Subject: Coil feeder for our press range

Hello,

We build stamping presses and want a compact 3-in-1 coil feeder to sell with them: one machine that holds the coil, straightens the strip and feeds it to the die. We expect to need 60 a year.

The coils are mild steel (yield about 250 MPa) with a 508 mm bore, up to 1,200 mm outside and 3,000 kg. Strip is 75 to 600 mm wide and 0.4 to 3.2 mm thick; the hardest sizes are 1.4 x 600, 2 x 300 and 3.2 x 180. A crane loads the coil, and the outer wrap must not spring open when the straps are cut.

We need 14 m/min on average, typically a 300 mm pitch at 45 strokes a minute, within 0.2 mm. The die has pilots, so the strip must be free for a moment in every stroke. Our dies take the strip between 1,050 and 1,180 mm above the floor. Setters must be able to return to a noted roll setting within 0.2 mm.

In production the machine has 3.6 x 2.0 m of floor and 2.4 m of headroom, coil and moving parts included; doors may open into the gangway. The coil crane must also be able to place the machine, so keep it under 3,000 kg. We have 380 V three-phase and air at 5 bar. The shop is indoors, oily and dusty, and works two shifts.

A full coil must stop within 2 s, and a stop or a failed supply must not let it slip on its support. Guard the feeding section to ISO 13857. We will fence the coil side ourselves.

We can pay about 45,000 euros each. Our own shop will build it: welders, machinists and two fitters per machine. We have no foundry and won't pay for casting patterns.

Regards,
Purchasing and product planning

---

**Where the loop can go**

The floor length decides the layout. The usual line has a straightener that runs steadily, then a loop, then a feeder that runs in steps. But straightened strip mustn't be bent past yield again. At 3.2 mm and 250 MPa it yields at a radius of 206,000 x 3.2 / (2 x 250) = 1.32 m. A loop of four such arcs that stores one 300 mm pitch is about 3.4 m long, which is nearly the whole floor space. So straightener and feeder become one head, and all its rolls move in steps.

The only loop lies before the rolls, where bending does no harm. I lead the strip down a stainless guide at the far side of the coil, under the coil and up over a curved entry table. With its ribs it takes only about 160 mm beyond a full coil.

Could the head simply pull the coil round? One pitch in half a stroke needs about 0.9 m/s and 2.7 m/s². A full coil has 637 kg m², or 1,770 kg at its rim, so it would take 4.8 kN. That is too much for a reasonable servo, so the mandrel gets its own motor, and a light sensor at the loop starts and stops it.

**Carrying three tonnes from one side**

The crane needs an open end, so the spindle is a cantilever. The strip's middle lies 352 mm before the front bearing: 29.4 kN x 0.352 m = 10.4 kN m. A 100 mm spindle with a 42 mm bore for the drawbar sees 109 MPa. At 80 mm it would see 223 MPa, reversed every turn. I take 100 mm in 42CrMo4, on taper bearings 32220 and 32218.

Their housings sit in a column folded from 10 mm plate, welded, stress-relieved and then bored. A cast column would need a pattern. The column stands on tube rails of 110 x 70 x 6; two of them share the moment, at about 90 MPa each. The tube frame weighs about 205 kg, where a 40 mm bed plate would weigh 850 kg, and the crane limit matters.

Four segments grip the bore. A sleeve slides on the spindle and raises them through 16 links, from 452 to 525 mm over the crowns. Fully shut, the links lean 46°, so lifting the coil takes 30 kN on the drawbar before friction and about 39 kN with it. Air at 5 bar would need a cylinder of about 315 mm bore that turns with the spindle. Oil at 63 bar on a 100/40 cylinder pulls 41.6 kN, so I add a small power unit with an accumulator. That leaves only 7% in hand, so the lift has to be tried with a full coil; the cylinder's limit of 70 bar would give 46 kN. Pilot checks inside the rotating cylinder keep the grip when pressure is lost.

The drive is a 1.5 kW worm gearmotor, 50:1, and a chain, 15:32. It turns the mandrel at 13 rpm, which gives 21 m/min at the last wrap. Both sprockets sit on keyless locking rings, because the coil is started and braked all day and a key would work loose. An air-driven arm presses a polyurethane wheel on the outer wrap.

**Rolls for 0.4 and for 3.2 mm**

Nine straightening rolls stand staggered, five above and four below. They are 48 mm in diameter, 56 mm apart in each bank, so 28 mm from a roll to its opposite neighbour. With 2 mm of mesh, 0.4 mm strip bends to a radius of about 28² / (6 x 2.4) = 54 mm; it yields at 165 mm. Rolls of 80 mm at a pitch of 90 would bow far less, but at the same mesh they bend thin strip only to 141 mm, barely past yield.

Small rolls need support. Strip of 3.2 x 180 has a plastic moment of 115 N m, so a fully loaded roll takes 4 x 115 / 0.028 = 16.4 kN, and three such upper rolls lift the bank with 49 kN. Alone, a 48 mm roll on a 676 mm span would bow by about 2 mm, as much as the mesh. Nine short back-up rollers therefore nest between the rolls and prop their middles. The upper ones bear on a deep arch, with a crown shim that is ground at assembly.

The rolls are 100Cr6, hardened, ground and chromed. The side plates are 25 mm S355, flame cut large, stress-relieved, milled and bored. The front plate has a notch closed by a removable bar, so a lower roll can be drawn out without lifting the head.

**One servo, and letting go of the strip**

The price rules out a drive for each roll group. One 2.9 kW servo with a 7:1 planetary box drives the feed roll by a toothed belt, 32:40. Eleven gears pass the motion to the pinch roll and the four lower rolls. Feed rolls are 96 mm with 48 teeth and straightening rolls 48 mm with 24 teeth, so all surfaces run alike. The rated 153 N m gives 3.2 kN at the strip; I estimate that straightening the heaviest strip takes 2 kN.

For the pilots, the upper bank must open in every stroke and then hold 49 kN. Air alone would need a cylinder of about 350 mm bore. Instead the bank hangs on two eccentrics that stand at dead centre when shut, so the strip's force doesn't turn them. An 80 mm cylinder swings them by 60° and lifts the bank by 4.2 mm. The upper pinch and feed rolls each open by 9 mm on their own cylinders.

Roll depth is set at entry and exit by worms and M24 screws, 0.1 mm a turn. Springs take up the play. Two dials ride with the bank and show only the set depth, not the release.

**Height, width and guards**

The head stands on a welded box on four bought screw jacks, linked by shafts and a chain. Their 4° lead holds the height without power, which plain oil cylinders wouldn't do. Slotted posts then clamp the box. Edge rollers on M30 screws guide the strip, with two concentric handwheels at each table.

The hood is folded from 2 mm sheet, with relieved corners and an interlocked door. Motors, gearboxes, jacks, cylinders, bearings, valves and controls are bought.

**Order of assembly**

Base, column and stand are welded and machined first. The column is bolted on and takes brake, spindle, drive, cylinder and mandrel, then arm and power unit. Jacks and servo go in through the stand's front opening before it is lowered on the base. The head is built on a bench and bolted down whole. Tables, wiring and hood follow.

**Check against the brief**

- Coil and strip: met in size; the mandrel opens from 452 to 525 mm for the 508 mm bore, the edge rollers from 75 to 600 mm. The spindle's 109 MPa leaves out the notch at its pressed-on bearing, so its fatigue strength there must be worked out before release. Straightening quality is to be tested.
- Wrap held when the straps are cut: to be tested on the stiffest strip. The arm reaches coils up to about 1,260 mm and presses with about 1 kN.
- 14 m/min: met by the drives' speeds, 21 m/min at the smallest wrap and 103 m/min at the feed rolls; to be tested with the release in every stroke.
- Pitch within 0.2 mm: to be tested.
- Strip free for the pilots: met by the lift if the pinch and feed rolls open too, while mesh and strip thickness together stay under 4.1 mm; the timing at 45 strokes a minute is to be tested.
- Strip height 1,050 to 1,180 mm: met, but with only a few millimetres to spare at the low end. The hard stops lie at 1,035 and 1,200 mm, and the limit switches trip about 10 mm before them.
- Roll setting within 0.2 mm: met by the screws, 0.1 mm a turn; to be confirmed on the dials.
- Floor space: met in production, about 3.20 x 1.75 m. With the console swung out for service, the machine is about 2.2 m deep.
- Headroom: met, 2.06 m with the arm fully raised.
- Under 3,000 kg: I estimate 2,300 kg; it could come out near 2,600 kg. To be weighed.
- Supplies: met in voltage and pressure, 380 V and 5 bar; the oil pressure is made on board. The air flow at 45 strokes a minute is still to be worked out.
- Oil, dust and two shifts: the electrical box has filtered vents and an IP54 cable entry. Life isn't shown: in 16 hours the release makes 43,200 strokes, for which its cylinder, valves and bearings have yet to be reckoned.
- Full coil stops within 2 s: met. The motor's spring brake gives 8 x 50 x 32/15 = 853 N m, which stops 637 kg m² from 1.38 rad/s in 1.0 s.
- No slip at a stop or failed supply: to be tested with a full coil; the pilot checks lock the cylinder.
- ISO 13857: to be measured at the entry, where a slot of about 19 mm lies 147 mm before the pinch rolls' centre and must be 120 mm from the nip; if it isn't, the hood wall's edge must come lower. Missed at the exit: its mouth is open toward the die and relies on the press's guard. Before release, the hood still needs a fixed guard there that keeps hands from the feed rolls to ISO 13857; the model doesn't have this guard yet. A plain plate won't do. The curl roll behind the feed rolls lets a strip end rise by 31 mm, but a slot 120 mm from a nip may be only 20 mm high. So the guard has to lead the strip end down within the 134 mm between the curl roll and the edge rollers. It must also close the ways below the apron and over the side plates, and go on after the hood's front screws, which are put in through this mouth. Its shape has still to be worked out.
- 45,000 euros: not costed; the parts list has to be priced first. One servo for all driven rolls, plate weldments and catalogue units serve it.

One more point stays open: on 1.4 x 600 strip I expect the upper rolls to bow by some hundredths of a millimetre even with the shim. If that leaves waves in the strip, the upper cradle needs more back-up rollers. Two trade-offs remain. Going from the narrowest to the widest strip takes 75 turns of each handwheel. And eight clamp screws must be slackened by hand before the height is changed.

design.py (build123d, millimetres) builds the pieces and their assembly, and ends with product, the parts list, where each made piece names the folder of its shop programs. Its other words: bodies: what moves as one, the first standing still; joins: how the copies of a body hold; joints: a tree, each at 0 in the pose drawn; stops: copies that meet at the end of a range; loops: pins that close a linkage; couples: gears, screws, belts and cables; followers: pushed along until they touch; springs: their two ends; order: each copy with the way it comes from, and how far; show: about six seconds of the product at work; carries: the load of its use; yearly: how many are made in a year; spec: the ratings, loads, sizes and flows of such a product; drives: what moves each axis; tools: tool points with their payload; harnesses: wires and cables with their ends, holds and runs, cut to length; fills: oil, gas, sand, potting or vacuum in a vessel, not drawn. Part 1 of 13:

FILE: design.py
"""3-in-1 press coil feeder: decoiler, straightener and servo feeder on one base.

It takes coils to 3,000 kg of mild steel strip from 1.4 x 600 through 2 x 300 to 3.2 x 180.
Screws in what turns or shakes are set with medium thread locker.

x runs with the strip from the left end of the base, y = 0 is the middle of the strip, z = 0 the floor.
"""

from math import acos, atan2, cos, degrees, dist, hypot, pi, radians, sin, sqrt, tan

from build123d import *


# ---- Sizes: fits and standard parts
PRESS, SLIP, RUN, END_PLAY, BACKLASH, WORM_BACKLASH = 0.02, 0.02, 0.05, 0.2, 0.16, 0.2
CLEAR = {4: 4.5, 5: 5.5, 6: 6.6, 8: 9, 10: 11, 12: 13.5, 14: 16, 16: 17.5}
PITCH = {4: 0.7, 5: 0.8, 6: 1, 8: 1.25, 10: 1.5, 12: 1.75, 14: 2, 16: 2, 20: 2.5, 24: 3, 30: 3.5}
CAP_HEAD = {4: (7, 3), 5: (8.5, 4), 6: (10, 5), 8: (13, 6), 10: (16, 8), 12: (18, 10), 14: (21, 12), 16: (24, 14)}  # head, key
NUT = {4: (7, 3.2), 6: (10, 5.2), 12: (18, 10.8), 16: (24, 14.8), 24: (36, 21.5)}  # flats, height
HEX_HEAD = {8: (13, 5.3), 12: (18, 7.5)}  # flats, height
WELD_NUT_HOLE = 6  # DIN 929, M4
WASHER = {10: (10.5, 20, 2), 12: (13, 24, 2.5), 16: (17, 30, 3)}
KEYS = {17: (5, 5, 3, 2.3), 22: (6, 6, 3.5, 2.8), 30: (8, 7, 4, 3.3), 38: (10, 8, 5, 3.3), 44: (12, 8, 5, 3.3),
        65: (18, 11, 7, 4.4), 85: (22, 14, 9, 5.4), 95: (25, 14, 9, 5.4)}  # DIN 6885, shafts up to: width, height, in shaft, in hub
BEARINGS = {"6003": (17, 35, 10), "6205": (25, 52, 15), "6207": (35, 72, 17),
            "32218": (90, 160, 42.5), "32220": (100, 180, 49)}
HOUSING = {number: d - PRESS for number, (_, d, _) in BEARINGS.items()}  # seats M7
SHEET, LEAD_IN, GROMMET_T, STUD_FACE, SMALL_KEY_L = 2, 0.5, 2, 3, 20
SEAL_PRESS, GASKET_GAP = 0.1, 1.7  # on the outside of a shaft seal; a gasket of 2 as it is squeezed
CLIP_D, CLIP_OUT, CLIP_T, CLIP_GAP, CLIP_GROOVE = 12, 23, 1.3, 10.2, 1.35  # E-clip DIN 6799
TIE_ROD_D, CLEVIS_W, ELBOW = 8, 40, (24, 18)  # of the air cylinders; a push-in elbow's reach and height
CYLINDER_SWITCH = (85, 115)
G38, G14 = (16.66, 1.337), (13.16, 1.337)  # pipe threads ISO 228: diameter, pitch

# ---- Sizes: base
BASE_L, BASE_W = 2650, 1020
FOOT_T, RAIL_W, RAIL_H, RAIL_WALL, RAIL_R = 25, 70, 110, 6, 9
BASE_Z = FOOT_T + RAIL_H
OUTRIGGER_L, OUTRIGGER_Y = 765, 880
JACK_PLATE_W, JACK_PLATE_T, DECK_L, DECK_Y, DECK_T, REAR_DECK_T = 270, 20, 1697, 325, 3, 5
JACK_PLATE_X = (DECK_L, BASE_L - JACK_PLATE_W)
PLATE_Z = BASE_Z + JACK_PLATE_T
CROSS_RAIL_X = (OUTRIGGER_L - RAIL_W / 2, 1210, DECK_L, DECK_L + JACK_PLATE_W - RAIL_W / 2, JACK_PLATE_X[1] + RAIL_W / 2)
OPENING_L = JACK_PLATE_X[1] - DECK_L - JACK_PLATE_W
TREAD_PITCH = 42
DUCT_X, DUCT_L, DUCT_Y, DUCT_W, DUCT_H, BRANCH_X, BRANCH_L = 832, 860, 405, 120, 98, 1615, 396
DUCT_SCREWS = [(x, y) for x in (36, 660) for y in (-70, 70)]
LOOP_W, LOOP_T, LOOP_BEND = 250, 3, 5
LOOP_PATH = [(-326, 1390), (-312, 1390), (-353, 605), (-20, BASE_Z + DECK_T + LOOP_T / 2), (22, BASE_Z + DECK_T + LOOP_T / 2)]
LOOP_SCREWS = [(12, -105), (12, 105)]
LOOP_RIB_Y, LOOP_RIB_T, LOOP_RIB_DEPTH, LOOP_RIB_TIP, LOOP_RIB_Z = 75, 4, 32, 12, (70, 1340)
SENSOR_X, SENSOR_Z, SENSOR_ARM_Z, SENSOR_CHANNEL = -293, 380, 102, (100, 42, 5)

# ---- Sizes: column and spindle drive
SPINDLE_X, SPINDLE_Z = 378, 1310
COLUMN_W, COLUMN_T, COLUMN_BEND, COLUMN_Y, COLUMN_TOP = 586, 10, 12, 345, 1557
FRONT_HOUSING_D, REAR_HOUSING_D, COLUMN_TIE_W, NIPPLE_TURN = 230, 210, 80, 90
GREASE_TUBE_Y, GREASE_TUBE_D, GREASE_TUBE_L, GREASE_ROOM, LABYRINTH_GAP = (419, 593), 12, 190, 24, 0.3
COLUMN_SLOPE = [(845, 1061), (706, COLUMN_TOP - COLUMN_T)]
COLUMN_PAD_T, COLUMN_FOOT_T, COLUMN_FOOT_Y = 20, 20, 335
COLUMN_Z = BASE_Z + COLUMN_PAD_T + COLUMN_FOOT_T
COLUMN_BOLT_X, COLUMN_BOLT_Y, COLUMN_DOWEL_Y = 345, (540, 675), 607.5
FRONT_BEARING_Y, REAR_BEARING_Y, DRUM_Y, SPROCKET_Y, ADAPTER_Y, CYLINDER_Y = 352, 600, 515, 662, 712, 745
DRUM_D, DRUM_W, LINING_T, BAND_T, BAND_W, BAND_L = 194, 60, 4, 3, 50, 150
BAND_R = DRUM_D / 2 + LINING_T + BAND_T / 2
BRAKE_SPRING_D, BRAKE_WIRE, BRAKE_SPRING_L, BRAKE_SPRING_FREE, BRAKE_STOP, STUD_SLIT = 27, 3.5, 20, 22, 194, 35
GEARBOX_Y, GEARBOX_Z, GEARBOX_FOOT = 582, 316, 103  # worm box 090
GEARBOX_HOLES = [(x, y) for x in (-70, 70) for y in (-50, 50)]
CHAIN_16B, CHAIN_08B = (25.4, 15.88, 16), (12.7, 8.51, 7.2)  # pitch, roller, tooth width
CHAIN_LINKS = {CHAIN_16B: (17, 3.6, 21, 8.3), CHAIN_08B: (7.75, 1.6, 11.8, 4.45)}  # inner width, thickness and height of the plates, pin
SPINDLE_TEETH, MOTOR_TEETH, JACK_TEETH = 32, 15, 19
SPROCKET_STEP = 4  # from the teeth to the end of the hub
SPROCKET_L, JACK_SPROCKET_L, HUB_SCREW = 50, 28, 0.36  # the set screw stands at this share of the length
DRIVE_RING, SPINDLE_RING = (60, 42, 6, 8), (120, 24, 10, 14)  # locking rings: outside, width, screws and their count
RING_SEAT = 35 - SLIP
CHAIN_Y = SPROCKET_Y + SPROCKET_L - SPROCKET_STEP - CHAIN_16B[2] / 2
SHOE_R, SHOE_W, SHOE_Z, SHOE_SLIDE_T, TAKE_UP = 120, 30, 810, 10, 30
SHOE_SCREWS, TAKE_UP_SCREWS = [(26, -22), (26, 22)], [(108, -18), (108, 18)]
COVER_SCREW_Z = (220, 620, 1020)
UNION_END, STAY_T, STAY_W, COLUMN_TIE_Z, SEAL_D = 237, 5, 80, 990, 120
COWL_D, COWL_END, COWL_HOLE, COWL_NOTCH = 180, 163, 86, (68, 23)  # over the rotating cylinder

# ---- Sizes: mandrel
MANDREL_TURN, COIL_BORE, SEGMENT_T, SEGMENT_ANGLE, SEGMENT_Y = 3, 508, 12, 21, (-366, 302)
DISC_D, DISC_Y, DISC_T = 528, 305, 20
HUB_D, HUB_FLANGE_D, HUB_Y, HUB_BORE, HUB_SHRINK = 160, 320, (260, 339), 110, 0.09
SLEEVE_D, SLEEVE_Y, NOSE_D, CAP_T, CAP_CIRCLE = 152, (-326, 205), 100, 20, 133
LINK_L, LINK_LEAN, LINK_W, LINK_T, RIB_T, PIN_D = 123, 25, 36, 12, 25, 16
INNER_PIN_R, INNER_PIN_Y, SLIDER_PIN_Y, CROWN = 98, (-300, 172), 274, 42
OUTER_PIN_R = INNER_PIN_R + sqrt(LINK_L**2 - LINK_LEAN**2)
SLEEVE_TRAVEL = (-63, 17)
DRAWBAR_D, DRAWBAR_PITCH, DRAWBAR_THREAD, DRAWBAR_NUT = 40, 1.5, (SLEEVE_Y[0] - 62, SLEEVE_Y[0] + 10), (62, 12, 8, 3.5)  # the nut: outside, height, slot width and depth
SEGMENT_SCREW_Y, SEGMENT_NOSE, PIN_HEAD = (-259, -11, 237), (22, 4), 22
KEEPER_Y, KEEPER_W, KEEPER_T, KEEPER_R = (170, 223, 260), 32, 8, 622

# ---- Sizes: hold-down
PIVOT_X, PIVOT_Z, PIVOT_D = -328, 1542, 60
ARM_L, ARM_ANGLE, ARM_GAP, ARM_T, ARM_RANGE = 570, 12.8, 68, 12, (-3.7, 35)  # the wheel follows coils from 509 to 1,260
WHEEL_D, WHEEL_CORE_D, WHEEL_W = 196, 170, 60
BRACKET_Y, BRACKET_T, UCF_SQUARE = (385, 660), 20, 143
LEVER_Y, LEVER_L, LEVER_ANGLE = 535, 262, 65
ANCHOR_X, ANCHOR_Z = 263, 1703

# ---- Sizes: power unit
TANK_X, TANK_Y, TANK_Z, TANK_L, TANK_W, TANK_H = 875, 590, 520, 320, 380, 160
SHELF_L, SHELF_Y, SHELF_Z, ANGLE, ANGLE_T = 430, 205, 510, 40, 4
SHELF_HOLE_X, SHELF_HOLE_Y = 100, 178
ACCUMULATOR = (TANK_X + TANK_L / 2 + 53, 440, 574)
BAFFLE_Y, HATCH_Z, HATCH_D, HATCH_BORE, HATCH_CIRCLE, HATCH_RING_T = -80, 75, 140, 90, 116, 15
RIM_W, RIM_T, LID_BOLTS = 20, 8, (294, 356)  # under the lid
PUMP_AT, VALVE_AT, FILLER_AT = (45, 90), (-45, -125), (-110, 130)  # on the lid

# ---- Sizes: stand
STAND_X, STAND_L, STAND_W, STAND_T, STAND_Z, TABLE_T, TABLE_Z = 2184, 808, 980, 10, 378, 25, 1024
STAND_H = TABLE_Z - TABLE_T - STAND_Z
SIDE_X = STAND_L / 2 - 2
EXIT_SIDE_T = 8
FLOOR_Z, FLOOR_T, TABLE_RIB = 400, 15, (20, 90)
JACK_X, JACK_Y, JACK_OFFSET, JACK_AXIS, JACK_CIRCLE, JACK_PAD_T = (1910, 2424), 400, 45, 60, 76, 12
LIFT_RANGE = (-130, 35)
CAM_ROD, CAM_Z, CAM_D, LIMIT_MARGIN, LIMIT_BAR_T = (1820, 260), 462, 28, 3, 20  # height limits
TAKE_UP_X, TAKE_UP_T, TAKE_UP_FOOT = 2168, 6, [(-22, 68), (22, 68)]  # jack chain
POST_W, POST_T, POST_TOP, POST_PAD_T, GUIDE_T = 70, 20, 682, 20, 14
POST_Z = PLATE_Z + 2 * POST_PAD_T
POST_BOLTS = [(36, -32), (36, 32)]
CLAMP_Z, CLAMP_STEP = 473, 50
PANEL_X, PANEL_Z, PANEL_W, PANEL_H = 2181, 688, 618, 536
PANEL_SCREWS = [(x, z) for x in (-297, 0, 297) for z in (-258, 0, 258) if x or z]
LUG_X, LUG_Z = 384, 911
SERVO_Y, PULLEY_Y, BELT_PITCH, BELT_CENTRES, PULLEY_TEETH = 307, 370, 8, 336, (32, 40)  # both toward the front
BELT_LEAN, BELT_HOLE = 360 / PULLEY_TEETH[1], (124, 90, (2362, -405))
BELT_W, BELT_BACK, BELT_TOOTH = 30, 2.2, (5, 0.9)  # HTD 8M: the round of a tooth, and how deep its centre lies in the pulley
SERVO_BOLTS, TENSION_BOLT, DRAW_BOLT, BELT_TAKE_UP = [(x, z) for x in (-112, 112) for z in (-60, 60)], (0, 12), (32, 8), 6
SERVO_PLATE_W, SERVO_PLATE_T, HANGER_T, SERVO_REST = 260, 16, 20, (100, 10, 300)
PULLEY_W, TAPER_BUSH, SERVO_PLATE_H, TENSION_LUG = 40, (57.15, 38.1, 4), 180, (100, 116)  # bush 1615

# ---- Sizes: head
HEAD_X, PASS_Z, FEED_X, FEED_D, ROLL_D, ROLL_PITCH = 2150, 1165, 228, 96, 48, 56
FRAME_Y, FRAME_T, FRAME_X, FRAME_TOP, ROOF_T = 325, 25, (-350, 380), 227, 20  # heights in the head are from the pass line
MID_Y, OUTER_Y, ROOF_Z = FRAME_Y + FRAME_T / 2, FRAME_Y + FRAME_T, FRAME_TOP + ROOF_T
LOWER_X = [ROLL_PITCH * (k - 1.5) for k in range(4)]
UPPER_X = [ROLL_PITCH * (k - 2) for k in range(5)]
WINDOW_Z, WINDOW_W, BLOCK_W, BLOCK_TOP, BAR_T = (-2, 184), 280, 98, 108, 25
SOLE_X, SOLE_W, SOLE_T, SOLE_BOLT_Y, SOLE_DOWEL, SOLE_SCREWS = 125, 60, 30, 412, (-18, 398), (-15, 15)
SOLE_NOTCH = SOLE_W + 0.2  # in the side plates
ROOF_SCREW_X, ROOF_DOWEL_X, DOWEL_D, EYE_BOLTS = (-285, -160, -77, 77, 160, 285), 100, 12, [(-85, -90), (85, 90)]
GRIP_Y, GRIP_LIFT, GRIP_SQUARE, COUPLER_W, COUPLER_T, COUPLER_H, CAP_SQUARE = 240, 9, 89, 60, 14, 46, 60
CURL_ROLL, APRON_SCREWS, APRON_LEAD = (339, 50), [(295, -8), (315, -8)], [(FEED_X + 42, -6), (FEED_X + 54, -2)]
TABLE_SCREWS = {x: [(x, z) for z in (-115, -75, -35)] for x in (-325, 350)}
MODULE, GEAR_Y, GEAR_W, FEED_TEETH, ROLL_TEETH, IDLER_TEETH = 2, 366, 25, 48, 24, 40
IDLER_STUD_D, IDLER_BORE, IDLER_BUSH_L, IDLER_THREAD, ROD_THREAD, ROLL_FLOAT = 25, 32, 32, (20, 1.5), (20, 1.5), 0.5
BEAM_Z, BEAM_T, TRUNNION_Z, TRUNNION_D = 131, 25, 73, 24
BEAM_SIDE_T, BEAM_SIDE_H, GIB_T, GIB_Z, GIB_LIP = 16, 60, 5, (58, 174), (11, 25)
BEAM_W, BEAM_END = WINDOW_W - 2 * (GIB_T + BEAM_SIDE_T), OUTER_Y + 1
WORM_X, WORM_Z, WORM_Y, WORM_D, WORM_MODULE, WORM_TEETH = 96, 167, 300, 25, 1.5, 30
SCREW_X = WORM_X - (WORM_D + WORM_MODULE * WORM_TEETH) / 2
DEPTH_RANGE = (-2, 3.5)
KNOB_FLATS, KNOB_HEX, CRANK_D, CRANK_THROW, CRANK_REACH, CRANK_AT = 17, (16, 30), 12, 100, 165, (2200, -400)
BALANCE_Y, BALANCE_D, BALANCE_WIRE, BALANCE_FREE, SHOULDER_L = 120, 27, 4, 74, 100
BACKUP_D, BACKUP_W, BACKUP_NEEDLE, CRADLE_W, CRADLE_TOOTH, FORK_Z = 42, 64, (25, 32, 30), 90, 35, 86
BACKUP_Z = ROLL_D / 2 + sqrt((ROLL_D + BACKUP_D) ** 2 - ROLL_PITCH**2) / 2
ARCH_T, ARCH_END, ARCH_SEAT, ARCH_TOP, ARCH_Y, ARCH_SLOT = 60, (52, 100), 121, 260, 250, (84, 300)
TENON_L, TENON_H, SHIM_T, CHEEK_TOP = 12, 30, 2, 99
TENON_Z = ARCH_END[0] + TENON_H / 2
GUARD_X, GUARD_TOP, PILLAR_L, GUARD_PILLARS = (-291, 304), 14, 100, [(-96, -90), (96, -90)]
DIAL_X, DIAL_Y, DIAL_Z, DIAL_SCREW, ANVIL_Z, DIAL_ARM_X, DIAL_ARM_SCREWS = (BEAM_W + BEAM_SIDE_T) / 2, 430, 190, -28, 94, 98, (57, 71)
THROW, RELEASE_ANGLE, RELEASE_LEVER, RELEASE_Y, RELEASE_CYLINDER = 8, 60, 100, 290, (80, 100, 100, 25)  # bore, stroke, head and rod
PILLOW_L, PILLOW_W, PILLOW_H, PILLOW_TOP, PILLOW_FOOT, PILLOW_HOLES, PILLOW_NEEDLE = 130, 30, 70, 36, 31, 104, (35, 45)
PILLOW_AT, LINK_BEARING, ROOF_RIB_X = (257, OUTER_Y - PILLOW_W / 2), (73, 90, 25), 130  # a bearing block on each side of an eccentric
RELEASE_Z, LUG_PIN_Z, RELEASE_ANCHOR_X = ROOF_Z + PILLOW_H, 161, 412
RELEASE_LINK_L = RELEASE_Z - THROW - LUG_PIN_Z

# ---- Sizes: entry and exit tables
CHEEK_T, GUIDE_ROD_X, GUIDE_ROD_D, GUIDE_THREAD, GUIDE_BLOCK_T, GUIDE_BLOCK_H = 12, 70, 25, 30, 32, 46  # the barrels of the entry rollers reach 6 below the strip
EXIT_GUIDE, ENTRY_GUIDE, ENTRY_TILT, UCFL_HOLES = (2665, 1092), (1578, 965), 33, 144
GUIDE_AT = {"entry": (-165, 165), "exit": (-84, 110)}
SUPPORT_D, SUPPORT_BORE, SUPPORT_L, EDGE_ROLLER_D, STRIP_W = 44, 32, 640, 46, (75, 600)
EXIT_ROLLERS = [(2590, PASS_Z - SUPPORT_D / 2), (2755, PASS_Z - SUPPORT_D / 2)]
ENTRY_ROLLERS, ENTRY_TIE = [(1463, 882), (1659, 1104), (1775, 1138)], (1701, 891)

# ---- Sizes: hood and controls
HOOD_X, HOOD_Y, HOOD_Z, NOSE = (1760, 2570), 420, (1375, 1755), (2705, 205)
COVER_X, COVER_W, COVER_H, COVER_D = 2172, 788, 634, 70
HOOD_SCREW_X, HOOD_SCREW_Y = (-290, 290), 474
ENTRY_SLOT, ENTRY_SLOT_Y = 12, 378  # it leaves 19.4 over the last support roller, 147 before the pinch rolls, to ISO 13857
ENTRY_GUARD_GAP, ENTRY_GUARD_SCREWS = 4, [(1789, -250), (1789, 250)]  # under that roller
BELT_LIP_ANGLE, BELT_LIP_GAP = 45, 4  # the front cover's lip, and what it leaves to the head, to ISO 13857
DOOR_X, DOOR_Z, DOOR_W, DOOR_H, DOOR_GAP, HINGE_Z = 2433, 1343, 516, 434, 2.5, (-133, 155)
PANE_X, PANE_W, PANE_H = -262, 245, 194
PANE_SCREWS = [(x, z) for x in (-135, 0, 135) for z in (-109, 109)]
LATCH_IN, RIVET_X, RIVET_STEP = 37, 16, 28
SWING_X, SWING_Y, SWING_Z, SWING_H, SWING_BOLT_X = 1832, -510, 823, 50, 2522
SWING_PIN_D = (20, 22)  # 300 N on the end of the open bar bend it by 345 MPa
CONSOLE_X, CONSOLE_W, CONSOLE_Z = 2190, 300, 680
CONSOLE_SIDE = [(0, 0), (0, 236), (-62, 236), (-240, 77), (-240, 0)]
FACIA_SCREWS = [(x, y) for x in (-141, 0, 141) for y in (-110, 110)]
SCREEN_X, BUTTON_X, BUTTON_Y, KNOBS = 32, -103, 44, [(-118, -32), (-48, -36)]
PENDANT_X, PENDANT_Z, HOLSTER_Z, HOLSTER_H, BOOT_L = (1957, 2437), 648, 600, 262, 85
CONDUIT_AT = (1830, 600)
BOX_W, BOX_H, BOX_D, BOX_Z, BOX_DOOR = 732, 540, 228, 728, (650, 470)
BOX_BOLTS = [(x, z) for x in (-310, 310) for z in (-215, 215)]

BOX_LIP, BOX_SLOT_X, BOX_SLOT_Z, BOX_SLOT_L, BOX_SLOT_W = 22, 60, -220, 240, 60

# ---- Sizes: electrics, air and oil lines
CHASSIS_Z, CHASSIS_T, CHASSIS_SCREWS = 10, 3, [(x, y) for x in (-318, 318) for y in (-135, 245)]
DIN_X, DIN_Y, DIN_L, DIN_H, TERMINAL_PITCH, TERMINAL_H, TERMINAL_MOUTH = -80, (174, 27, -100), 390, 7.5, 5, 46, 26
WIREWAY_Y, WIREWAY_W, WIREWAY_H, WIREWAY_FINGERS = (244, 104, -50), 25, 60, (-131, -81, 86, 157)
MAINS_D, MOUNT_H, LOOM_STEP = 10.5, 6, 80
VENT_W, VENT_SCREWS, FAN_AT, DOOR_VENT, MAINS_AT, SOCKET_AT = 125, 136, (-170, 105), (-520, 130), (340, 185), (-250, 120)
SWITCH_HOLE = (1830, -430)
CONSOLE_RAIL, CONSOLE_RAIL_L = (-20, 108), 190
BRANCH_EXIT, CONDUIT_BRACKET, SLOT_Z = (-225, 55), (STAND_X + 65, 340), BOX_Z + BOX_SLOT_Z
CORD_D, CONDUIT_D, BRIDGE_H, EARTH_AT, SCREEN_CLAMP = 8.1, 34.8, 12, (190, -190), 55
ENTRY_SIZE, ENTRY_PITCH, ENTRY_SCREWS = (324, 86, 10), (20, 30), [(x, y) for x in (-140, 0, 140) for y in (-37, 37)]
ENTRIES = {  # column, row and diameter of each cable where it enters the box
    "encoder": (0, 0, 7), "servo": (1, 0, 10.1), "high limit": (2, 0, 5), "low limit": (3, 0, 5), "lift": (4, 0, 8), "console": (5, 0, 11.4), "data": (7, 0, 6), "door": (8, 0, 5.2),
    "motor": (2, 1, 7.5), "oil": (6, 1, 6.4), "pump": (7, 1, 8), "brake": (8, 1, 5), "pressure": (9, 1, 4.7), "sensor": (10, 1, 4.7), "air": (12, 1, 8)}
ENTRY_AT = {name: ((6.5 - column) * ENTRY_PITCH[0], (row - 0.5) * ENTRY_PITCH[1]) for name, (column, row, _) in ENTRIES.items()}
CONDUIT_FITTING = ("Conduit fitting", "conduit gland M40 x 1.5", (40, 45, 30, CONDUIT_D))
COLUMN_HOLES, TOP_HOLE, COVER_HOLE, SENSOR_HOLE = [(442, 259), (462, 732)], (-13, 660), (-235, 860), (470, 240)
COLUMN_HOLE_D, HOSE_HOLE_D, AIR_HOLE_D = 70, 50, 30
AIR_SET_AT, AIR_HOLE, HOSE_HOLE, VALVE_BANK_X, VALVE_PITCH, AIR_SCREWS = (0, 700), (290, 700), (1830, 425), -222, 24, [(-60, 0), (60, 0)]
REGULATOR_X, AIR_OUTLET_X, AIR_OUTLETS = (25, -85), -118, [(-9, 38), (9, 38)]
OIL_PORT_Y, OIL_PORT_Z, UNION_PORTS = (-15, 11), 42, (180, 210)
OIL_BAR, OIL_PULL = 63, 41500  # the relief valve's setting, and the newtons that it gives on the drawbar

STEEL, PLATE, SHAFT, ALLOY, ROLL_STEEL = "mild steel S235", "structural steel S355", "steel C45", "alloy steel 42CrMo4", "bearing steel 100Cr6"  # 42CrMo4 comes quenched and tempered
THIN, BRONZE, ALUMINIUM = "steel DC01", "bronze CuSn12", "aluminium 6061-T6"
GREEN, YELLOW, ORANGE, BLUE, GREY = "#a9b294 paint", "#f5b400 paint", "#e6820a paint", "#0b609e paint", "#9ca3a1 paint"
BLACK, BLACKENED, BRIGHT, CHROME = "black paint", "blackened steel", "steel", "chrome"


# ---- Features. A span is (from, to), or a length about the origin; points lie on the two other axes, in the order x, y, z.
CUT = Mode.SUBTRACT
SIDES = (-1, 1)


def span(size):
    return tuple(sorted(size)) if isinstance(size, tuple) else (-size / 2, size / 2)


def polar(r, angle, about=(0, 0)):
    return about[0] + r * cos(radians(angle)), about[1] + r * sin(radians(angle))


def heading(a, b):
    return degrees(atan2(b[1] - a[1], b[0] - a[0]))


def circle_of(d, count, start=0, about=(0, 0)):
    return [polar(d / 2, start + 360 * k / count, about) for k in range(count)]


def corners(w, h=None, about=(0, 0), r=0):
    """The corners of a rectangle: a hole pattern, or with r an outline."""
    return [(about[0] + i * w / 2, about[1] + j * (h or w) / 2, r)[:3 if r else 2] for i, j in ((-1, -1), (1, -1), (1, 1), (-1, 1))]


def shifted(points, u, v):
    return [(p[0] + u, p[1] + v, *p[2:]) for p in points]


def across(axis, size):
    """The sketch plane at the start of a span, for Y at its end, and the span's length."""
    low, high = span(size)
    return {"X": Plane.YZ.offset(low), "Y": Plane.XZ.offset(-high), "Z": Plane.XY.offset(low)}[axis], high - low


def outline(points, plane=Plane.XY):
    """A closed sketch through (u, v) or (u, v, corner radius)."""
    turns = []
    for before, at, after in zip(points[-1:] + points[:-1], points, points[1:] + points[:1]):
        p, r = Vector(*at[:2]), at[2] if len(at) > 2 else 0
        a, b = (Vector(*before[:2]) - p).normalized(), (Vector(*after[:2]) - p).normalized()
        half = acos(max(-1, min(1, a.dot(b)))) / 2
        turns.append([p + a * (r / tan(half)), p + (a + b).normalized() * (r / sin(half) - r), p + b * (r / tan(half))] if r else [p])
    with BuildSketch(plane) as sketch:
        with BuildLine():
            for turn, following in zip(turns, turns[1:] + turns[:1]):
                if len(turn) == 3:
                    ThreePointArc(*turn)
                if (following[0] - turn[-1]).length > 1e-6:
                    Line(turn[-1], following[0])
        make_face()
    return sketch.sketch


def plate(points, size, axis="Z", mode=Mode.ADD):
    plane, length = across(axis, size)
    extrude(outline(points, plane), length, dir=plane.z_dir, mode=mode)


def block(x, y, z, mode=Mode.ADD):
    spans = [span(size) for size in (x, y, z)]
    with Locations(tuple((low + high) / 2 for low, high in spans)):
        Box(*(high - low for low, high in spans), mode=mode)


def boss(d, size, at=((0, 0),), axis="Z", mode=Mode.ADD):
    plane, length = across(axis, size)
    with Locations(*[plane.location * Pos(u, v, length / 2) for u, v in at]):
        Cylinder(d / 2, length, mode=mode)


def drill(d, size, at=((0, 0),), axis="Z"):
    boss(d, size, at, axis, CUT)


def slot(a, b, width, size, axis="Z", mode=CUT):
    plane, length = across(axis, size)
    with BuildSketch(plane) as sketch:
        with Locations(((a[0] + b[0]) / 2, (a[1] + b[1]) / 2)):
            SlotCenterToCenter(dist(a, b), width, rotation=heading(a, b))
    extrude(sketch.sketch, length, dir=plane.z_dir, mode=mode)


def hexagon(flats, size, mode=Mode.ADD):
    plate(circle_of(flats / cos(pi / 6), 6), size, mode=mode)


def lever(a, da, b, db, size, axis="Z", mode=Mode.ADD):
    """Two rounds and their tangents."""
    plane, length = across(axis, size)
    way, spread = heading(a, b), degrees(acos((da - db) / 2 / dist(a, b)))
    with BuildSketch(plane) as sketch:
        with BuildLine():
            first = ThreePointArc(*[polar(da / 2, way + turn, a) for turn in (spread, 180, -spread)])
            second = ThreePointArc(*[polar(db / 2, way + turn, b) for turn in (-spread, 0, spread)])
            Line(first @ 1, second @ 0)
            Line(second @ 1, first @ 0)
        make_face()
    extrude(sketch.sketch, length, dir=plane.z_dir, mode=mode)


def lathe(points, mode=Mode.ADD):
    revolve(outline(points, Plane.XZ), Axis.Z, mode=mode)


def turned(start, *steps, bore=0, edge=0.5, shoulder=0):
    """A stepped round along z: each step is (diameter, the z at which it ends), and may add the radius in the corner there.
    Both ends are chamfered by edge, the shoulders that are high enough by shoulder."""
    profile = [(steps[0][0] / 2 - edge, start), (steps[0][0] / 2, start + edge)]
    for (d, z, *radius), (following, *_) in zip(steps, steps[1:]):
        small, large = sorted((d / 2, following / 2))
        s = 1 if following > d else -1
        profile += [(small, z, *radius), *([(large - shoulder, z), (large, z + s * shoulder)] if 0 < 2 * shoulder <= large - small else [(large, z)])][::s]
    d, z = steps[-1]
    lathe([(bore / 2, start), *profile, (d / 2, z - edge), (d / 2 - edge, z), (bore / 2, z)])


def lead_in(d, z, way, size=LEAD_IN):
    """The chamfer of a bore about z, at its mouth that opens up (way = 1) or down."""
    lathe([(0, z), (d / 2 + size, z), (d / 2 - 0.1, z - way * (size + 0.1)), (0, z - way * (size + 0.1))], CUT)


def bored(d, size, edge=LEAD_IN):
    """A bore about z with a lead-in at each end."""
    drill(d, size)
    for z, way in zip(span(size), SIDES):
        lead_in(d, z, way, edge)


def bent(path, t, size, axis="Z", r=None):
    """Sheet of thickness t folded along the middle line path, with inside radius r."""
    r, points, left, right = r or t, [Vector(*p) for p in path], [], []
    ways = [(b - a).normalized() for a, b in zip(points, points[1:])]
    for p, a, b in zip(points, ways[:1] + ways, ways + ways[-1:]):
        out, turn = Vector(-a.Y - b.Y, a.X + b.X) * (t / 2 / (1 + a.dot(b))), a.cross(b).Z
        left.append(((p + out).X, (p + out).Y, (r + t * (turn < 0)) * (abs(turn) > 1e-9)))
        right.append(((p - out).X, (p - out).Y, (r + t * (turn > 0)) * (abs(turn) > 1e-9)))
    plate(left + right[::-1], size, axis)


def tray(w, h, left, right, bottom, top, t=SHEET):
    """A panel under z = 0 with flanges of these depths folded toward -z, and relieved corners."""
    block(w - 4 * t, h - 4 * t, (-t, 0))
    for depth, s, axis, half, length in ((left, -1, "Y", w / 2, h), (right, 1, "Y", w / 2, h), (bottom, -1, "X", h / 2, w), (top, 1, "X", h / 2, w)):
        fold = [(s * (half - t / 2), -t / 2), (s * (half - t / 2), -depth)] if depth else [(s * half, -t / 2)]
        bent([(s * (half - 3 * t), -t / 2), *fold], t, length - 4 * t, axis)
        if depth:
            plate(corners(t, depth - 3 * t, (s * (half - t / 2), -(depth + 3 * t) / 2)), length - 2 * t - 0.4, axis)


def wire(d, points, r):
    """Round stock bent through points in space."""
    with BuildLine() as path:
        FilletPolyline(*points, radius=r)
    with BuildSketch(Plane(points[0], z_dir=Vector(points[1]) - Vector(points[0]))) as section:
        Circle(d[0] / 2)
        if d[1:]:
            Circle(d[1] / 2, mode=CUT)
    sweep(section.sketch, path.wire())


def grease_way(r, z):
    """From a nipple M8 on the -y side of a round of radius r into its bore."""
    drill(8, (-r, 13 - r), [(0, z)], "Y")
    drill(4.5, (-r, 0), [(0, z)], "Y")


def key_size(d):
    return next(size for limit, size in KEYS.items() if d <= limit)


def key_seat(d, z, length):
    """A round-ended seat on the +y side of a shaft, with its middle at z."""
    width, _, depth, _ = key_size(d)
    slot((0, z - (length - width) / 2), (0, z + (length - width) / 2), width, (d / 2 - depth, d / 2 + 1), "Y")


def set_size(d):
    return 6 if d <= 30 else 8


def keyed_bore(d, size, screw_z, hub_d, edge=LEAD_IN):
    """A bore with its keyway at +y and a set screw's hole over the key."""
    width, _, _, depth = key_size(d)
    bored(d, size, edge)
    block(width, (0, d / 2 + depth), size, CUT)
    drill(set_size(d), (0, hub_d / 2 + 1), [(0, z) for z in (screw_z if isinstance(screw_z, tuple) else [screw_z])], "Y")


def gear_outline(module, teeth, backlash=BACKLASH):
    """Involute teeth of 20 degrees, the first on +x."""
    pitch = module * teeth / 2
    base, root, tip = pitch * cos(radians(20)), pitch - 1.25 * module, pitch + module
    involute = lambda r: degrees(tan(acos(base / r)) - acos(base / r))
    flank = [(r, degrees((pi * module - backlash) / 4 / pitch) + involute(pitch) - involute(r)) for r in (max(base, root), pitch, tip)]
    with BuildSketch() as sketch:
        with BuildLine():
            for at in (360 * k / teeth for k in range(teeth)):
                for s in SIDES:
                    ThreePointArc(*[polar(r, at + s * half) for r, half in flank])
                    if base > root:
                        Line(polar(root, at + s * flank[0][1]), polar(base, at + s * flank[0][1]))
                Line(polar(tip, at - flank[2][1]), polar(tip, at + flank[2][1]))
                Line(polar(root, at + flank[0][1]), polar(root, at + 360 / teeth - flank[0][1]))
        make_face()
    return sketch.sketch


def gear_teeth(teeth, size):
    extrude(Pos(0, 0, size[0]) * gear_outline(MODULE, teeth), size[1] - size[0], dir=(0, 0, 1))


def pitch_r(chain, teeth):
    return chain[0] / sin(pi / teeth) / 2


def chain_r(chain, teeth):
    """Over the plates of a chain on its sprocket."""
    return pitch_r(chain, teeth) + CHAIN_LINKS[chain][2] / 2


def sprocket_d(chain, teeth):
    """Over the tips."""
    return round(2 * pitch_r(chain, teeth) + chain[1] / 2)


def sprocket_teeth(chain, teeth, z):
    (_, roller, width), r = chain, pitch_r(chain, teeth)
    seat, flank, half = 0.51 * roller, 0.12 * roller * (teeth + 2), 65 - 45 / teeth  # ISO 606
    with BuildSketch() as gap:
        with BuildLine():
            ThreePointArc(*[polar(seat, 180 + turn, (r, 0)) for turn in (-half, 0, half)])
            flanks = [ThreePointArc(*[polar(flank, s * (half - turn), polar(seat + flank, 180 + s * half, (r, 0))) for turn in (0, 100 / teeth, 330 / teeth)]) for s in SIDES]
            Polyline(flanks[0] @ 1, (r + roller, 0), flanks[1] @ 1)
        make_face()
    with BuildSketch(Plane.XY.offset(z)) as sketch:
        Circle(sprocket_d(chain, teeth) / 2)
        with PolarLocations(0, teeth):
            add(gap.sketch, mode=CUT)
    extrude(sketch.sketch, width, dir=(0, 0, 1))


# ---- Places: each is named for the way in which the piece's own z points.
UP, DOWN, FRONT, BACK, LEFT, RIGHT = (0, 0, 1), (0, 0, -1), (0, -1, 0), (0, 1, 0), (-1, 0, 0), (1, 0, 0)


def front(x, y, z):
    return Plane((x, y, z), RIGHT, FRONT).location


def back(x, y, z):
    return Plane((x, y, z), LEFT, BACK).location


def right(x, y, z):
    return Plane((x, y, z), BACK, RIGHT).location


def left(x, y, z):
    return Plane((x, y, z), FRONT, LEFT).location


def down(x, y, z):
    return Plane((x, y, z), RIGHT, DOWN).location


def spin(angle):
    return Rot(0, 0, angle)


def on(place, points=((0, 0),), z=0, facing=Pos):
    """Places on a pattern in the frame of one place, or of each of several."""
    return [frame * facing(u, v, z) for frame in (place if isinstance(place, list) else [place]) for u, v in points]


def way_of(place, way=UP):
    return [round(v, 6) + 0 for v in (place * Pos(*way)).position - place.position]


# ---- Lists of the product
PIECES, SHAPES, PLACES, BODIES = {}, {}, {}, {"frame": []}
JOINS, JOINTS, LOOPS, COUPLES, STOPS, DRIVES, FOLLOWERS, SPRINGS = [], [], [], [], [], [], [], []


def enter(name, entry, shape, places, body):
    """Lists copies of a piece and gives their names. shape is its function, or (function, sizes ...)."""
    PIECES.setdefault(name, entry)
    SHAPES.setdefault(name, shape if isinstance(shape, tuple) else (shape,))
    names = []
    for k, place in enumerate(places if isinstance(places, list) else [places]):
        PLACES.setdefault(name, []).append(place)
        names.append(f"{name}-{len(PLACES[name])}")
        BODIES.setdefault(body if isinstance(body, str) else body[k], []).append(names[-1])
    return names


def made(name, shape, material, finish, places, body="frame", **more):
    return enter(name, {"folder": name.lower().replace(" ", "_").replace("-", "_"), "material": material, "finish": finish, **more}, shape, places, body)


def bought(name, shape, what, finish, places, body="frame", **more):
    return enter(name, {"bought": what, "finish": finish, **more}, shape, places, body)


def place_of(copy):
    name, _, number = copy.rpartition("-")
    return PLACES[name][int(number) - 1]


def copies(name):
    make, *sizes = SHAPES[name]
    piece = make(*sizes)
    return [place * piece for place in PLACES[name]]


def thread(d, size, at=((0, 0),), axis="Z", male=False, pitch=None):
    point = lambda u, v, w: {"X": [w, u, v], "Y": [u, w, v], "Z": [u, v, w]}[axis]
    return [{"male": male, "d": d, "pitch": pitch or PITCH[d], "from": point(u, v, size[0]), "to": point(u, v, size[1])} for u, v in at]


def join(how, pieces, hosts):
    """Joins the pieces to the hosts, in equal shares."""
    JOINS.extend([piece, hosts[k * len(hosts) // len(pieces)], how] for k, piece in enumerate(pieces))


def joint(kind, body, carrier, place, travel=None, **more):
    """A joint about or along the z of a place, named as the body that it moves."""
    JOINTS.append({"name": body, "type": kind, "on": carrier, "moves": body, "at": list(place.position), "axis": way_of(place),
                   **({"range": list(travel)} if travel else {}), **more})


def loop(a, b, place, **more):
    LOOPS.append({"between": [a, b], "at": list(place.position), "axis": way_of(place), **more})


def couple(follows, drive, between, **more):
    COUPLES.append({"follows": follows, "drive": drive, "between": between, **more})


def stop(name, at, between):
    STOPS.append({"joint": name, "at": at, "between": between})


def spring(copy, length, seat, moved):
    ends = [list(place.position) for z in (0, length) for place in on(place_of(copy), z=z)]
    SPRINGS.append({"copy": copy, "from": [seat, ends[0]], "to": [moved, ends[1]]})


def drive(name, by, rated, peak, speed, **more):
    DRIVES.append({"joint": name, "by": by, "rated": rated, "peak": peak, "speed": speed, **more})


def put(names, way=UP, travel=200, **more):
    return [{"put": names, "from": list(way), "travel": travel, **more}]


def lead(names, *path):
    return [{"put": names, "path": [list(move) for move in path]}]


def fit(names, way=UP, travel=60):
    """Steps that bring each copy along a way in its own frame, as a screw comes along its axis."""
    ways = {}
    for name in names:
        ways.setdefault(tuple(way_of(place_of(name), way)), []).append(name)
    return [step for direction, alike in ways.items() for step in put(alike, direction, travel)]


def singly(names, travel=60, way=UP):
    return [step for name in names for step in fit([name], way, travel)]


def group(name, first, *steps):
    return [{"group": name, "steps": [{"put": first}, *sum(steps, [])]}]


def wound(names):  # a chain is closed by its connecting link, a belt slipped over its slack pulleys
    return [{"put": names, "in_place": "wound"}]


# ---- Standard parts
def make_cap_screw(d, length):
    head, key = CAP_HEAD[d]
    with BuildPart() as p:
        turned(-length, (d, 0), (head, d))
        hexagon(key, (0.45 * d, d), CUT)
    return p.part


def make_hex_bolt(d, length):
    with BuildPart() as p:
        turned(-length, (d, 1), edge=0.6)
        hexagon(HEX_HEAD[d][0], (0, HEX_HEAD[d][1]))
    return p.part


def make_button_screw(length):
    with BuildPart() as p:
        lathe([(0, -length), (2, -length), (2, 0), (3.8, 0), (3.8, 0.4), (3.2, 1.2), (1.6, 2.2), (0, 2.2)])
        hexagon(2.5, (0.9, 2.2), CUT)
    return p.part


def make_set_screw(d, length):
    with BuildPart() as p:
        turned(-length, (d, 0))
        hexagon(d / 2, (-0.4 * d, 0), CUT)
    return p.part


def make_shoulder_screw():
    with BuildPart() as p:
        turned(-18, (12, 0), (16, SHOULDER_L), (24, SHOULDER_L + 11), edge=1)
        hexagon(8, (SHOULDER_L + 5, SHOULDER_L + 11), CUT)
    return p.part


def make_nut(d):
    with BuildPart() as p:
        hexagon(NUT[d][0], (0, NUT[d][1]))
        drill(d, (0, NUT[d][1]))
    return p.part


def make_weld_nut():
    with BuildPart() as p:
        hexagon(9, (0, 3.5))
        boss(WELD_NUT_HOLE - 0.05, (-0.65, 0))
        drill(4, (-0.65, 3.5))
    return p.part


def make_ring(bore, d, length):
    with BuildPart() as p:
        boss(d, (0, length))
        drill(bore, (0, length))
    return p.part


def make_bearing_ring(bore, d, width, corner):
    with BuildPart() as p:
        turned(0, (d, width), edge=corner)
        bored(bore, (0, width), corner)
    return p.part


def make_e_clip():
    with BuildPart() as p:
        boss(CLIP_OUT, (0, CLIP_T))
        drill(CLIP_D, (0, CLIP_T))
        block((0, CLIP_OUT), CLIP_GAP, (0, CLIP_T), CUT)
    return p.part


def make_clevis_pin(grip):
    with BuildPart() as p:
        turned(-grip / 2 - 4, (PIN_D - RUN, -grip / 2 - END_PLAY - CLIP_GROOVE), (CLIP_D, -grip / 2 - END_PLAY), (PIN_D - RUN, grip / 2), (21, grip / 2 + 3))
    return p.part


def make_grommet(hole, wall):
    """It lies in a wall under z = 0."""
    with BuildPart() as p:
        turned(-wall - GROMMET_T, (hole + 3, -wall), (hole, 0), (hole + 3, GROMMET_T), edge=1)
        bored(hole - 2 * GROMMET_T, (-wall - GROMMET_T, GROMMET_T), 1)
    return p.part


def make_dowel(d, length):
    with BuildPart() as p:
        turned(0, (d, length), edge=0.4)
    return p.part


def make_rivet():
    with BuildPart() as p:
        turned(-5.8, (5.2, -4), (3, 0), (5.2, 1.8), edge=1.5)
    return p.part


def make_key(width, height, length):
    with BuildPart() as p:
        slot((0, (width - length) / 2), (0, (length - width) / 2), width, (0, height), "Y", Mode.ADD)
    return p.part


def round_two_wheels(pitch, radii, teeth, wrapped, centres):
    """The pins of a chain or the teeth of a belt. The second wheel stands at +y; wrapped is how many lie on each."""
    wraps = [[polar(r, 90 * s + (k - (count - 1) / 2) * 360 / n, (0, y)) for k in range(count)] for s, r, n, count, y in zip(SIDES, radii, teeth, wrapped, (0, centres))]
    points = []
    for wrap, following in (wraps, wraps[::-1]):
        length = dist(wrap[-1], following[0])
        steps = round(length / pitch)
        points += wrap + [polar(length * k / steps, heading(wrap[-1], following[0]), wrap[-1]) for k in range(1, steps)]
    return points


def make_chain(chain, teeth, wrapped, centres):
    """A roller chain to ISO 606 about z = 0: inner links with their rollers, and outer links with their pins."""
    (pitch, roller, _), (inside, t, height, pin) = chain, CHAIN_LINKS[chain]
    pins = round_two_wheels(pitch, [pitch_r(chain, n) for n in teeth], teeth, wrapped, centres)
    links = [Pos(*a) * spin(heading(a, b)) for a, b in zip(pins, pins[1:] + pins[:1])]
    with BuildPart() as p:
        parts = [Pos(*at) * Cylinder(d / 2, length, mode=Mode.PRIVATE) for at in pins for d, length in ((roller, inside), (pin, inside + 5 * t))]
        for outer, r in enumerate((height / 2, height / 2 - 0.4)):
            with BuildSketch(mode=Mode.PRIVATE) as eight:
                with BuildLine():
                    ends = [ThreePointArc(*[polar(r, way + turn, (x, 0)) for turn in (-125, 0, 125)]) for x, way in ((0, 180), (pitch, 0))]
                    for s, (a, b) in zip(SIDES, (ends, ends[::-1])):
                        ThreePointArc(a @ 1, (pitch / 2, s * 0.65 * r), b @ 0)
                make_face()
            side = extrude(eight.sketch, t / 2, both=True, mode=Mode.PRIVATE)
            parts += [link * Pos(0, 0, s * (inside / 2 + (outer + 0.5) * t)) * side for link in links[outer::2] for s in SIDES]
        add(parts)
    return p.part


def make_timing_belt(diameters, wrapped, centres):
    tooth, sunk = BELT_TOOTH
    with BuildPart() as p:
        lever((0, 0), diameters[0] + 2 * BELT_BACK, (0, centres), diameters[1] + 2 * BELT_BACK, BELT_W)
        lever((0, 0), diameters[0], (0, centres), diameters[1], BELT_W, mode=CUT)
        boss(tooth, BELT_W, round_two_wheels(BELT_PITCH, [d / 2 - sunk for d in diameters], PULLEY_TEETH, wrapped, centres))
    return p.part


def cylinder_ports(stroke):
    return [(55, 0), (145 + stroke, 0)]


def make_elbow():
    with BuildPart() as p:
        turned(-9, (G38[0], 0), (15, ELBOW[1] + 8))
        hexagon(20, (0, 6))
        boss(14, (0, -ELBOW[0]), [(0, ELBOW[1])], "X")  # push-in 8
    return p.part


def tube_span(stroke):
    return 74, 126 + stroke

def make_cylinder_tube(bore, stroke, cap):
    """The profile tube between the heads, with a sheath over each tie rod."""
    length, rods = tube_span(stroke), corners(cap - 24)
    with BuildPart() as p:
        boss(bore + 7, length, axis="X")
        boss(TIE_ROD_D + 3, length, rods, "X")
        for rod in rods:
            slot((0, 0), rod, 4, length, "X", Mode.ADD)
        drill(bore, length, axis="X")
        drill(TIE_ROD_D + END_PLAY, length, rods, "X")
    return p.part


def make_cylinder_barrel(bore, stroke, cap, rod, with_tube, switched):
    """A tie-rod air cylinder along +x from the pin of its rear clevis."""
    tube, rods = tube_span(stroke), corners(cap - 24)
    end = tube[1] + 38
    with BuildPart() as p:
        for x in ((36, tube[0]), (tube[1], end)):
            plate(corners(cap, r=8), x, "X")
        if with_tube:
            boss(bore + 7, tube, axis="X")
        boss(TIE_ROD_D, tube, rods, "X")
        if switched:  # on a tie rod, over the piston at the end of its pull
            plate(shifted(corners(14, 24, (0, 10)), *rods[3]), CYLINDER_SWITCH, "X")
        boss(45, (end, end + 8), axis="X")
        plate(corners(cap - 4, r=8), (24, 36), "X")
        boss(15, (14, 24), rods, "X")
        lever((0, 0), 36, (12, 0), 44, CLEVIS_W)
        block((-20, 24), 60, 20 + 2 * END_PLAY, CUT)
        drill(16, 60)
        drill(bore, (85, 115 + stroke), axis="X")
        drill(rod + 0.1, (90, end + 8), axis="X")
        drill(G38[0], (-cap / 2, -cap / 2 + 12.5), cylinder_ports(stroke))  # G3/8 port
    return p.part


def make_cylinder_rod(bore, reach, rod):
    """Piston, rod and fork along -x from the fork's pin; reach is from pin to pin when retracted."""
    with BuildPart() as p:
        boss(bore - 0.1, (85 - reach, 115 - reach), axis="X")
        boss(rod, (100 - reach, -60), axis="X")
        plate(circle_of(34, 6), (-84, -72), "X")
        plate([(-72, -19), (20, -19, 12), (20, 19, 12), (-72, 19)], CLEVIS_W)
        block((-48, 22), 60, 20 + 2 * END_PLAY, CUT)
        drill(16, 60)
    return p.part


def make_insert(d, outside, width):
    """The inner ring of a bearing unit, with the hole for its set screw."""
    with BuildPart() as p:
        turned(0, (outside, width), bore=d)
        drill(6, (0, outside), [(0, width - 5)], "Y")
    return p.part


def make_locking_ring(shaft_d, d, width, screw, count):
    heads = circle_of((d + round(shaft_d)) / 2, count)
    with BuildPart() as p:
        turned(0, (d + 2 * PRESS, width), bore=shaft_d - 2 * PRESS)  # as tightened
        boss(1.5 * screw, (width, width + screw), heads)
        drill(0.75 * screw, (width + screw / 2, width + screw), heads)
    return p.part


def make_gland(d, flats, length, bore):
    with BuildPart() as p:
        turned(-10, (d, 0), (flats, length), edge=1)
        hexagon(flats + 1, (0, 5))
        drill(bore, (-10, length))
    return p.part


def make_gland_nut(d, flats):
    with BuildPart() as p:
        hexagon(flats + 1, (0, 6))
        drill(d, (0, 6))
    return p.part


def make_tie_bridge():
    with BuildPart() as p:
        bent([(-26, SHEET / 2), (-12, SHEET / 2), (-12, BRIDGE_H - SHEET / 2), (12, BRIDGE_H - SHEET / 2), (12, SHEET / 2), (26, SHEET / 2)], SHEET, 12, "Y")
    return p.part


def make_earth_stud():
    with BuildPart() as p:
        turned(0, (20, STUD_FACE), (6, 15))
    return p.part


def painted(name, finish):
    return {YELLOW: "Yellow " + name, GREEN: "Green " + name}.get(finish, name[0].upper() + name[1:])


def screws(d, length, places, body="frame", finish=BLACKENED):
    return bought(painted(f"screw M{d}x{length}", finish), (make_cap_screw, d, length), f"ISO4762 M{d}x{length}", finish, places, body)


def bolts(d, length, places, body="frame"):
    return bought(f"Bolt M{d}x{length}", (make_hex_bolt, d, length), f"ISO4017 M{d}x{length}", BLACKENED, places, body)


def button_screws(length, places, body):
    return bought(f"Button screw M4x{length}", (make_button_screw, length), f"ISO7380 M4x{length}", "zinc steel", places, body)


def set_screws(d, length, places, body):
    return bought(f"Set screw M{d}x{length}", (make_set_screw, d, length), f"ISO4026 M{d}x{length}", BLACKENED, places, body)


def shoulder_screws(places, body):
    return bought("Shoulder screw", make_shoulder_screw, f"shoulder screw ISO 7379 16 x {SHOULDER_L}, M12", BLACKENED, places, body, material=ALLOY, threads=thread(12, (0, -18), male=True))


def nuts(d, places, body="frame", finish="zinc steel"):
    return bought(painted(f"nut M{d}", finish), (make_nut, d), f"ISO4032 M{d}", finish, places, body)


def weld_nuts(places, hosts, body):
    """Behind sheet, where a cover is taken off for service."""
    names = bought("Weld nut M4", make_weld_nut, "hexagon weld nut DIN 929 M4, unplated", BRIGHT, places, body, material=STEEL, threads=thread(4, (-0.65, 3.5)))
    join("weld", names, hosts)
    return names


def washers(d, places, body="frame", finish=BLACKENED):
    return bought(painted(f"washer M{d}", finish), (make_ring, *WASHER[d]), f"ISO7089 M{d}", finish, places, body)


def dowels(d, length, middles, body, hosts):
    names = bought(f"Pin {d}x{length}", (make_dowel, d, length), f"ISO2338 {d}x{length}", BRIGHT, on(middles, z=-length / 2), body)
    join("press", names, hosts)
    return names


def clevis_pins(grip, middles, body):
    """Headed pins with their E-clips. Gives the steps that fit them."""
    pins = bought(f"Clevis pin {PIN_D}x{grip}", (make_clevis_pin, grip), f"clevis pin {PIN_D} x {grip} with clip groove", "zinc steel", middles, body, material=SHAFT)
    clips = bought("E-clip", make_e_clip, f"DIN6799 {CLIP_D}", BLACKENED, on(middles, z=-grip / 2 - END_PLAY - CLIP_GROOVE), body)
    return singly(pins, grip + 10) + fit(clips, LEFT, 30)


def grommets(hole, wall, places, body="frame"):
    return bought(f"Grommet {hole}x{wall}", (make_grommet, hole, wall), f"open grommet for a hole of {hole} in a wall of {wall}", "black rubber", places, body, material="rubber NBR")


def bushes(bore, d, length, places, body, hosts):
    """Pressing closes the bore by the interference, and leaves the running clearance."""
    names = bought(f"Bush {bore}x{d}x{length}", (make_ring, bore + RUN + 2 * PRESS, d + 2 * PRESS, length), f"graphite-plugged bronze bush {bore} x {d} x {length}", "bronze", places, body, material="phosphor bronze")
    join("press", names, hosts)
    return names


def gland(name, what, sizes, places, body, nut=False, shape=make_gland):
    """Gives the glands and, where they sit in sheet, their nuts."""
    d, flats = sizes[:2]
    glands = bought(name, (shape, *sizes), what, "black plastic", places, body, material="PA6", threads=thread(d, (0, -10), male=True, pitch=1.5))
    rings = bought(f"Gland nut M{d}", (make_gland_nut, d, flats), f"gland nut M{d} x 1.5", "black plastic", on(places, z=-SHEET, facing=down), body,
                   material="PA6", threads=thread(d, (0, 6), pitch=1.5)) if nut else []
    return glands, rings


def tie_bridges(places, hosts, body="frame"):
    names = made("Tie bridge", make_tie_bridge, THIN, GREEN, places, body)
    join("weld", names, hosts)
    return names


def earthing(places, hosts, body):
    """Weld studs; the wire leaves each along its x."""
    names = bought("Earth stud", make_earth_stud, "earthing weld stud M6 with flange", "copper", places, body, material=STEEL, threads=thread(6, (STUD_FACE, 15), male=True))
    join("weld", names, hosts)
    return names


def key_in(shaft, d, z, length, body):
    width, height, depth, _ = key_size(d)
    return bought(f"Key {width}x{height}x{length}", (make_key, width, height, length), f"parallel key DIN 6885 A {width} x {height} x {length}", BRIGHT,
                  shaft * Pos(0, d / 2 - depth, z), body, material=SHAFT)


def keyed(shaft, d, z, length, body, screw_z=None):
    """The key of a shaft, and the set screw that bears on it."""
    _, height, depth, _ = key_size(d)
    size = set_size(d)
    return key_in(shaft, d, z, length, body), set_screws(size, size, shaft * back(0, d / 2 - depth + height + size, z if screw_z is None else screw_z), body)


def bearing(number, place, shaft, shaft_body, housing, housing_body):
    """Both rings of a rolling bearing, pressed on their seats; where no housing is given, the outer ring floats."""
    bore, d, width = BEARINGS[number]
    race = round(bore + 0.32 * (d - bore), 1)
    what = f"BEARING {number}" if len(number) == 4 else f"taper roller bearing {number}, {bore} x {d} x {width}"
    more, corner = ({}, 1) if len(number) == 4 else ({"material": ROLL_STEEL}, 3)
    inner = bought(f"Bearing {number} inner ring", (make_bearing_ring, bore, race, width, corner), what, BRIGHT, place, shaft_body, **more)
    outer = bought(f"Bearing {number} outer ring", (make_bearing_ring, race + 0.1, d, width, corner), what, BRIGHT, place, housing_body, **more)
    join("press", inner + outer[:len(housing)], shaft + housing)
    return inner + outer


def inserts(unit, what, d, outside, width, grams, places, body):
    """The inner rings of bearing units, and the set screws that lock them on the shaft."""
    rings = bought(f"{unit} inner ring", (make_insert, d, outside, width), f"{what} {unit}", BRIGHT, places, body, grams=grams, threads=thread(6, (d / 2, outside / 2), [(0, width - 5)], "Y"))
    return rings, set_screws(6, 6, on(places, [(0, d / 2 + 6)], width - 5, back), body)


def seal(bore, d, width, place, housing):
    names = bought(f"Shaft seal {bore}x{d}", (make_ring, bore, d + SEAL_PRESS, width), f"shaft seal DIN 3760 {bore} x {d} x {width}", "black rubber", place, material="rubber NBR")
    join("press", names, housing)
    return names


def drive_ring(place, body, shaft, hub):
    names = bought("Drive locking ring", (make_locking_ring, RING_SEAT, *DRIVE_RING), "self-centring keyless locking ring 35 x 60, long, 1,100 N m", BLACKENED, place, body, material=SHAFT)
    join("press", 2 * names, shaft + hub)  # its screws draw two cones together
    return names


def air_elbows(places, body):
    return bought("Air elbow", make_elbow, "push-in elbow G3/8 x 8 with flow control", "black plastic", places, body, grams=30, threads=thread(G38[0], (0, -9), male=True, pitch=G38[1]))
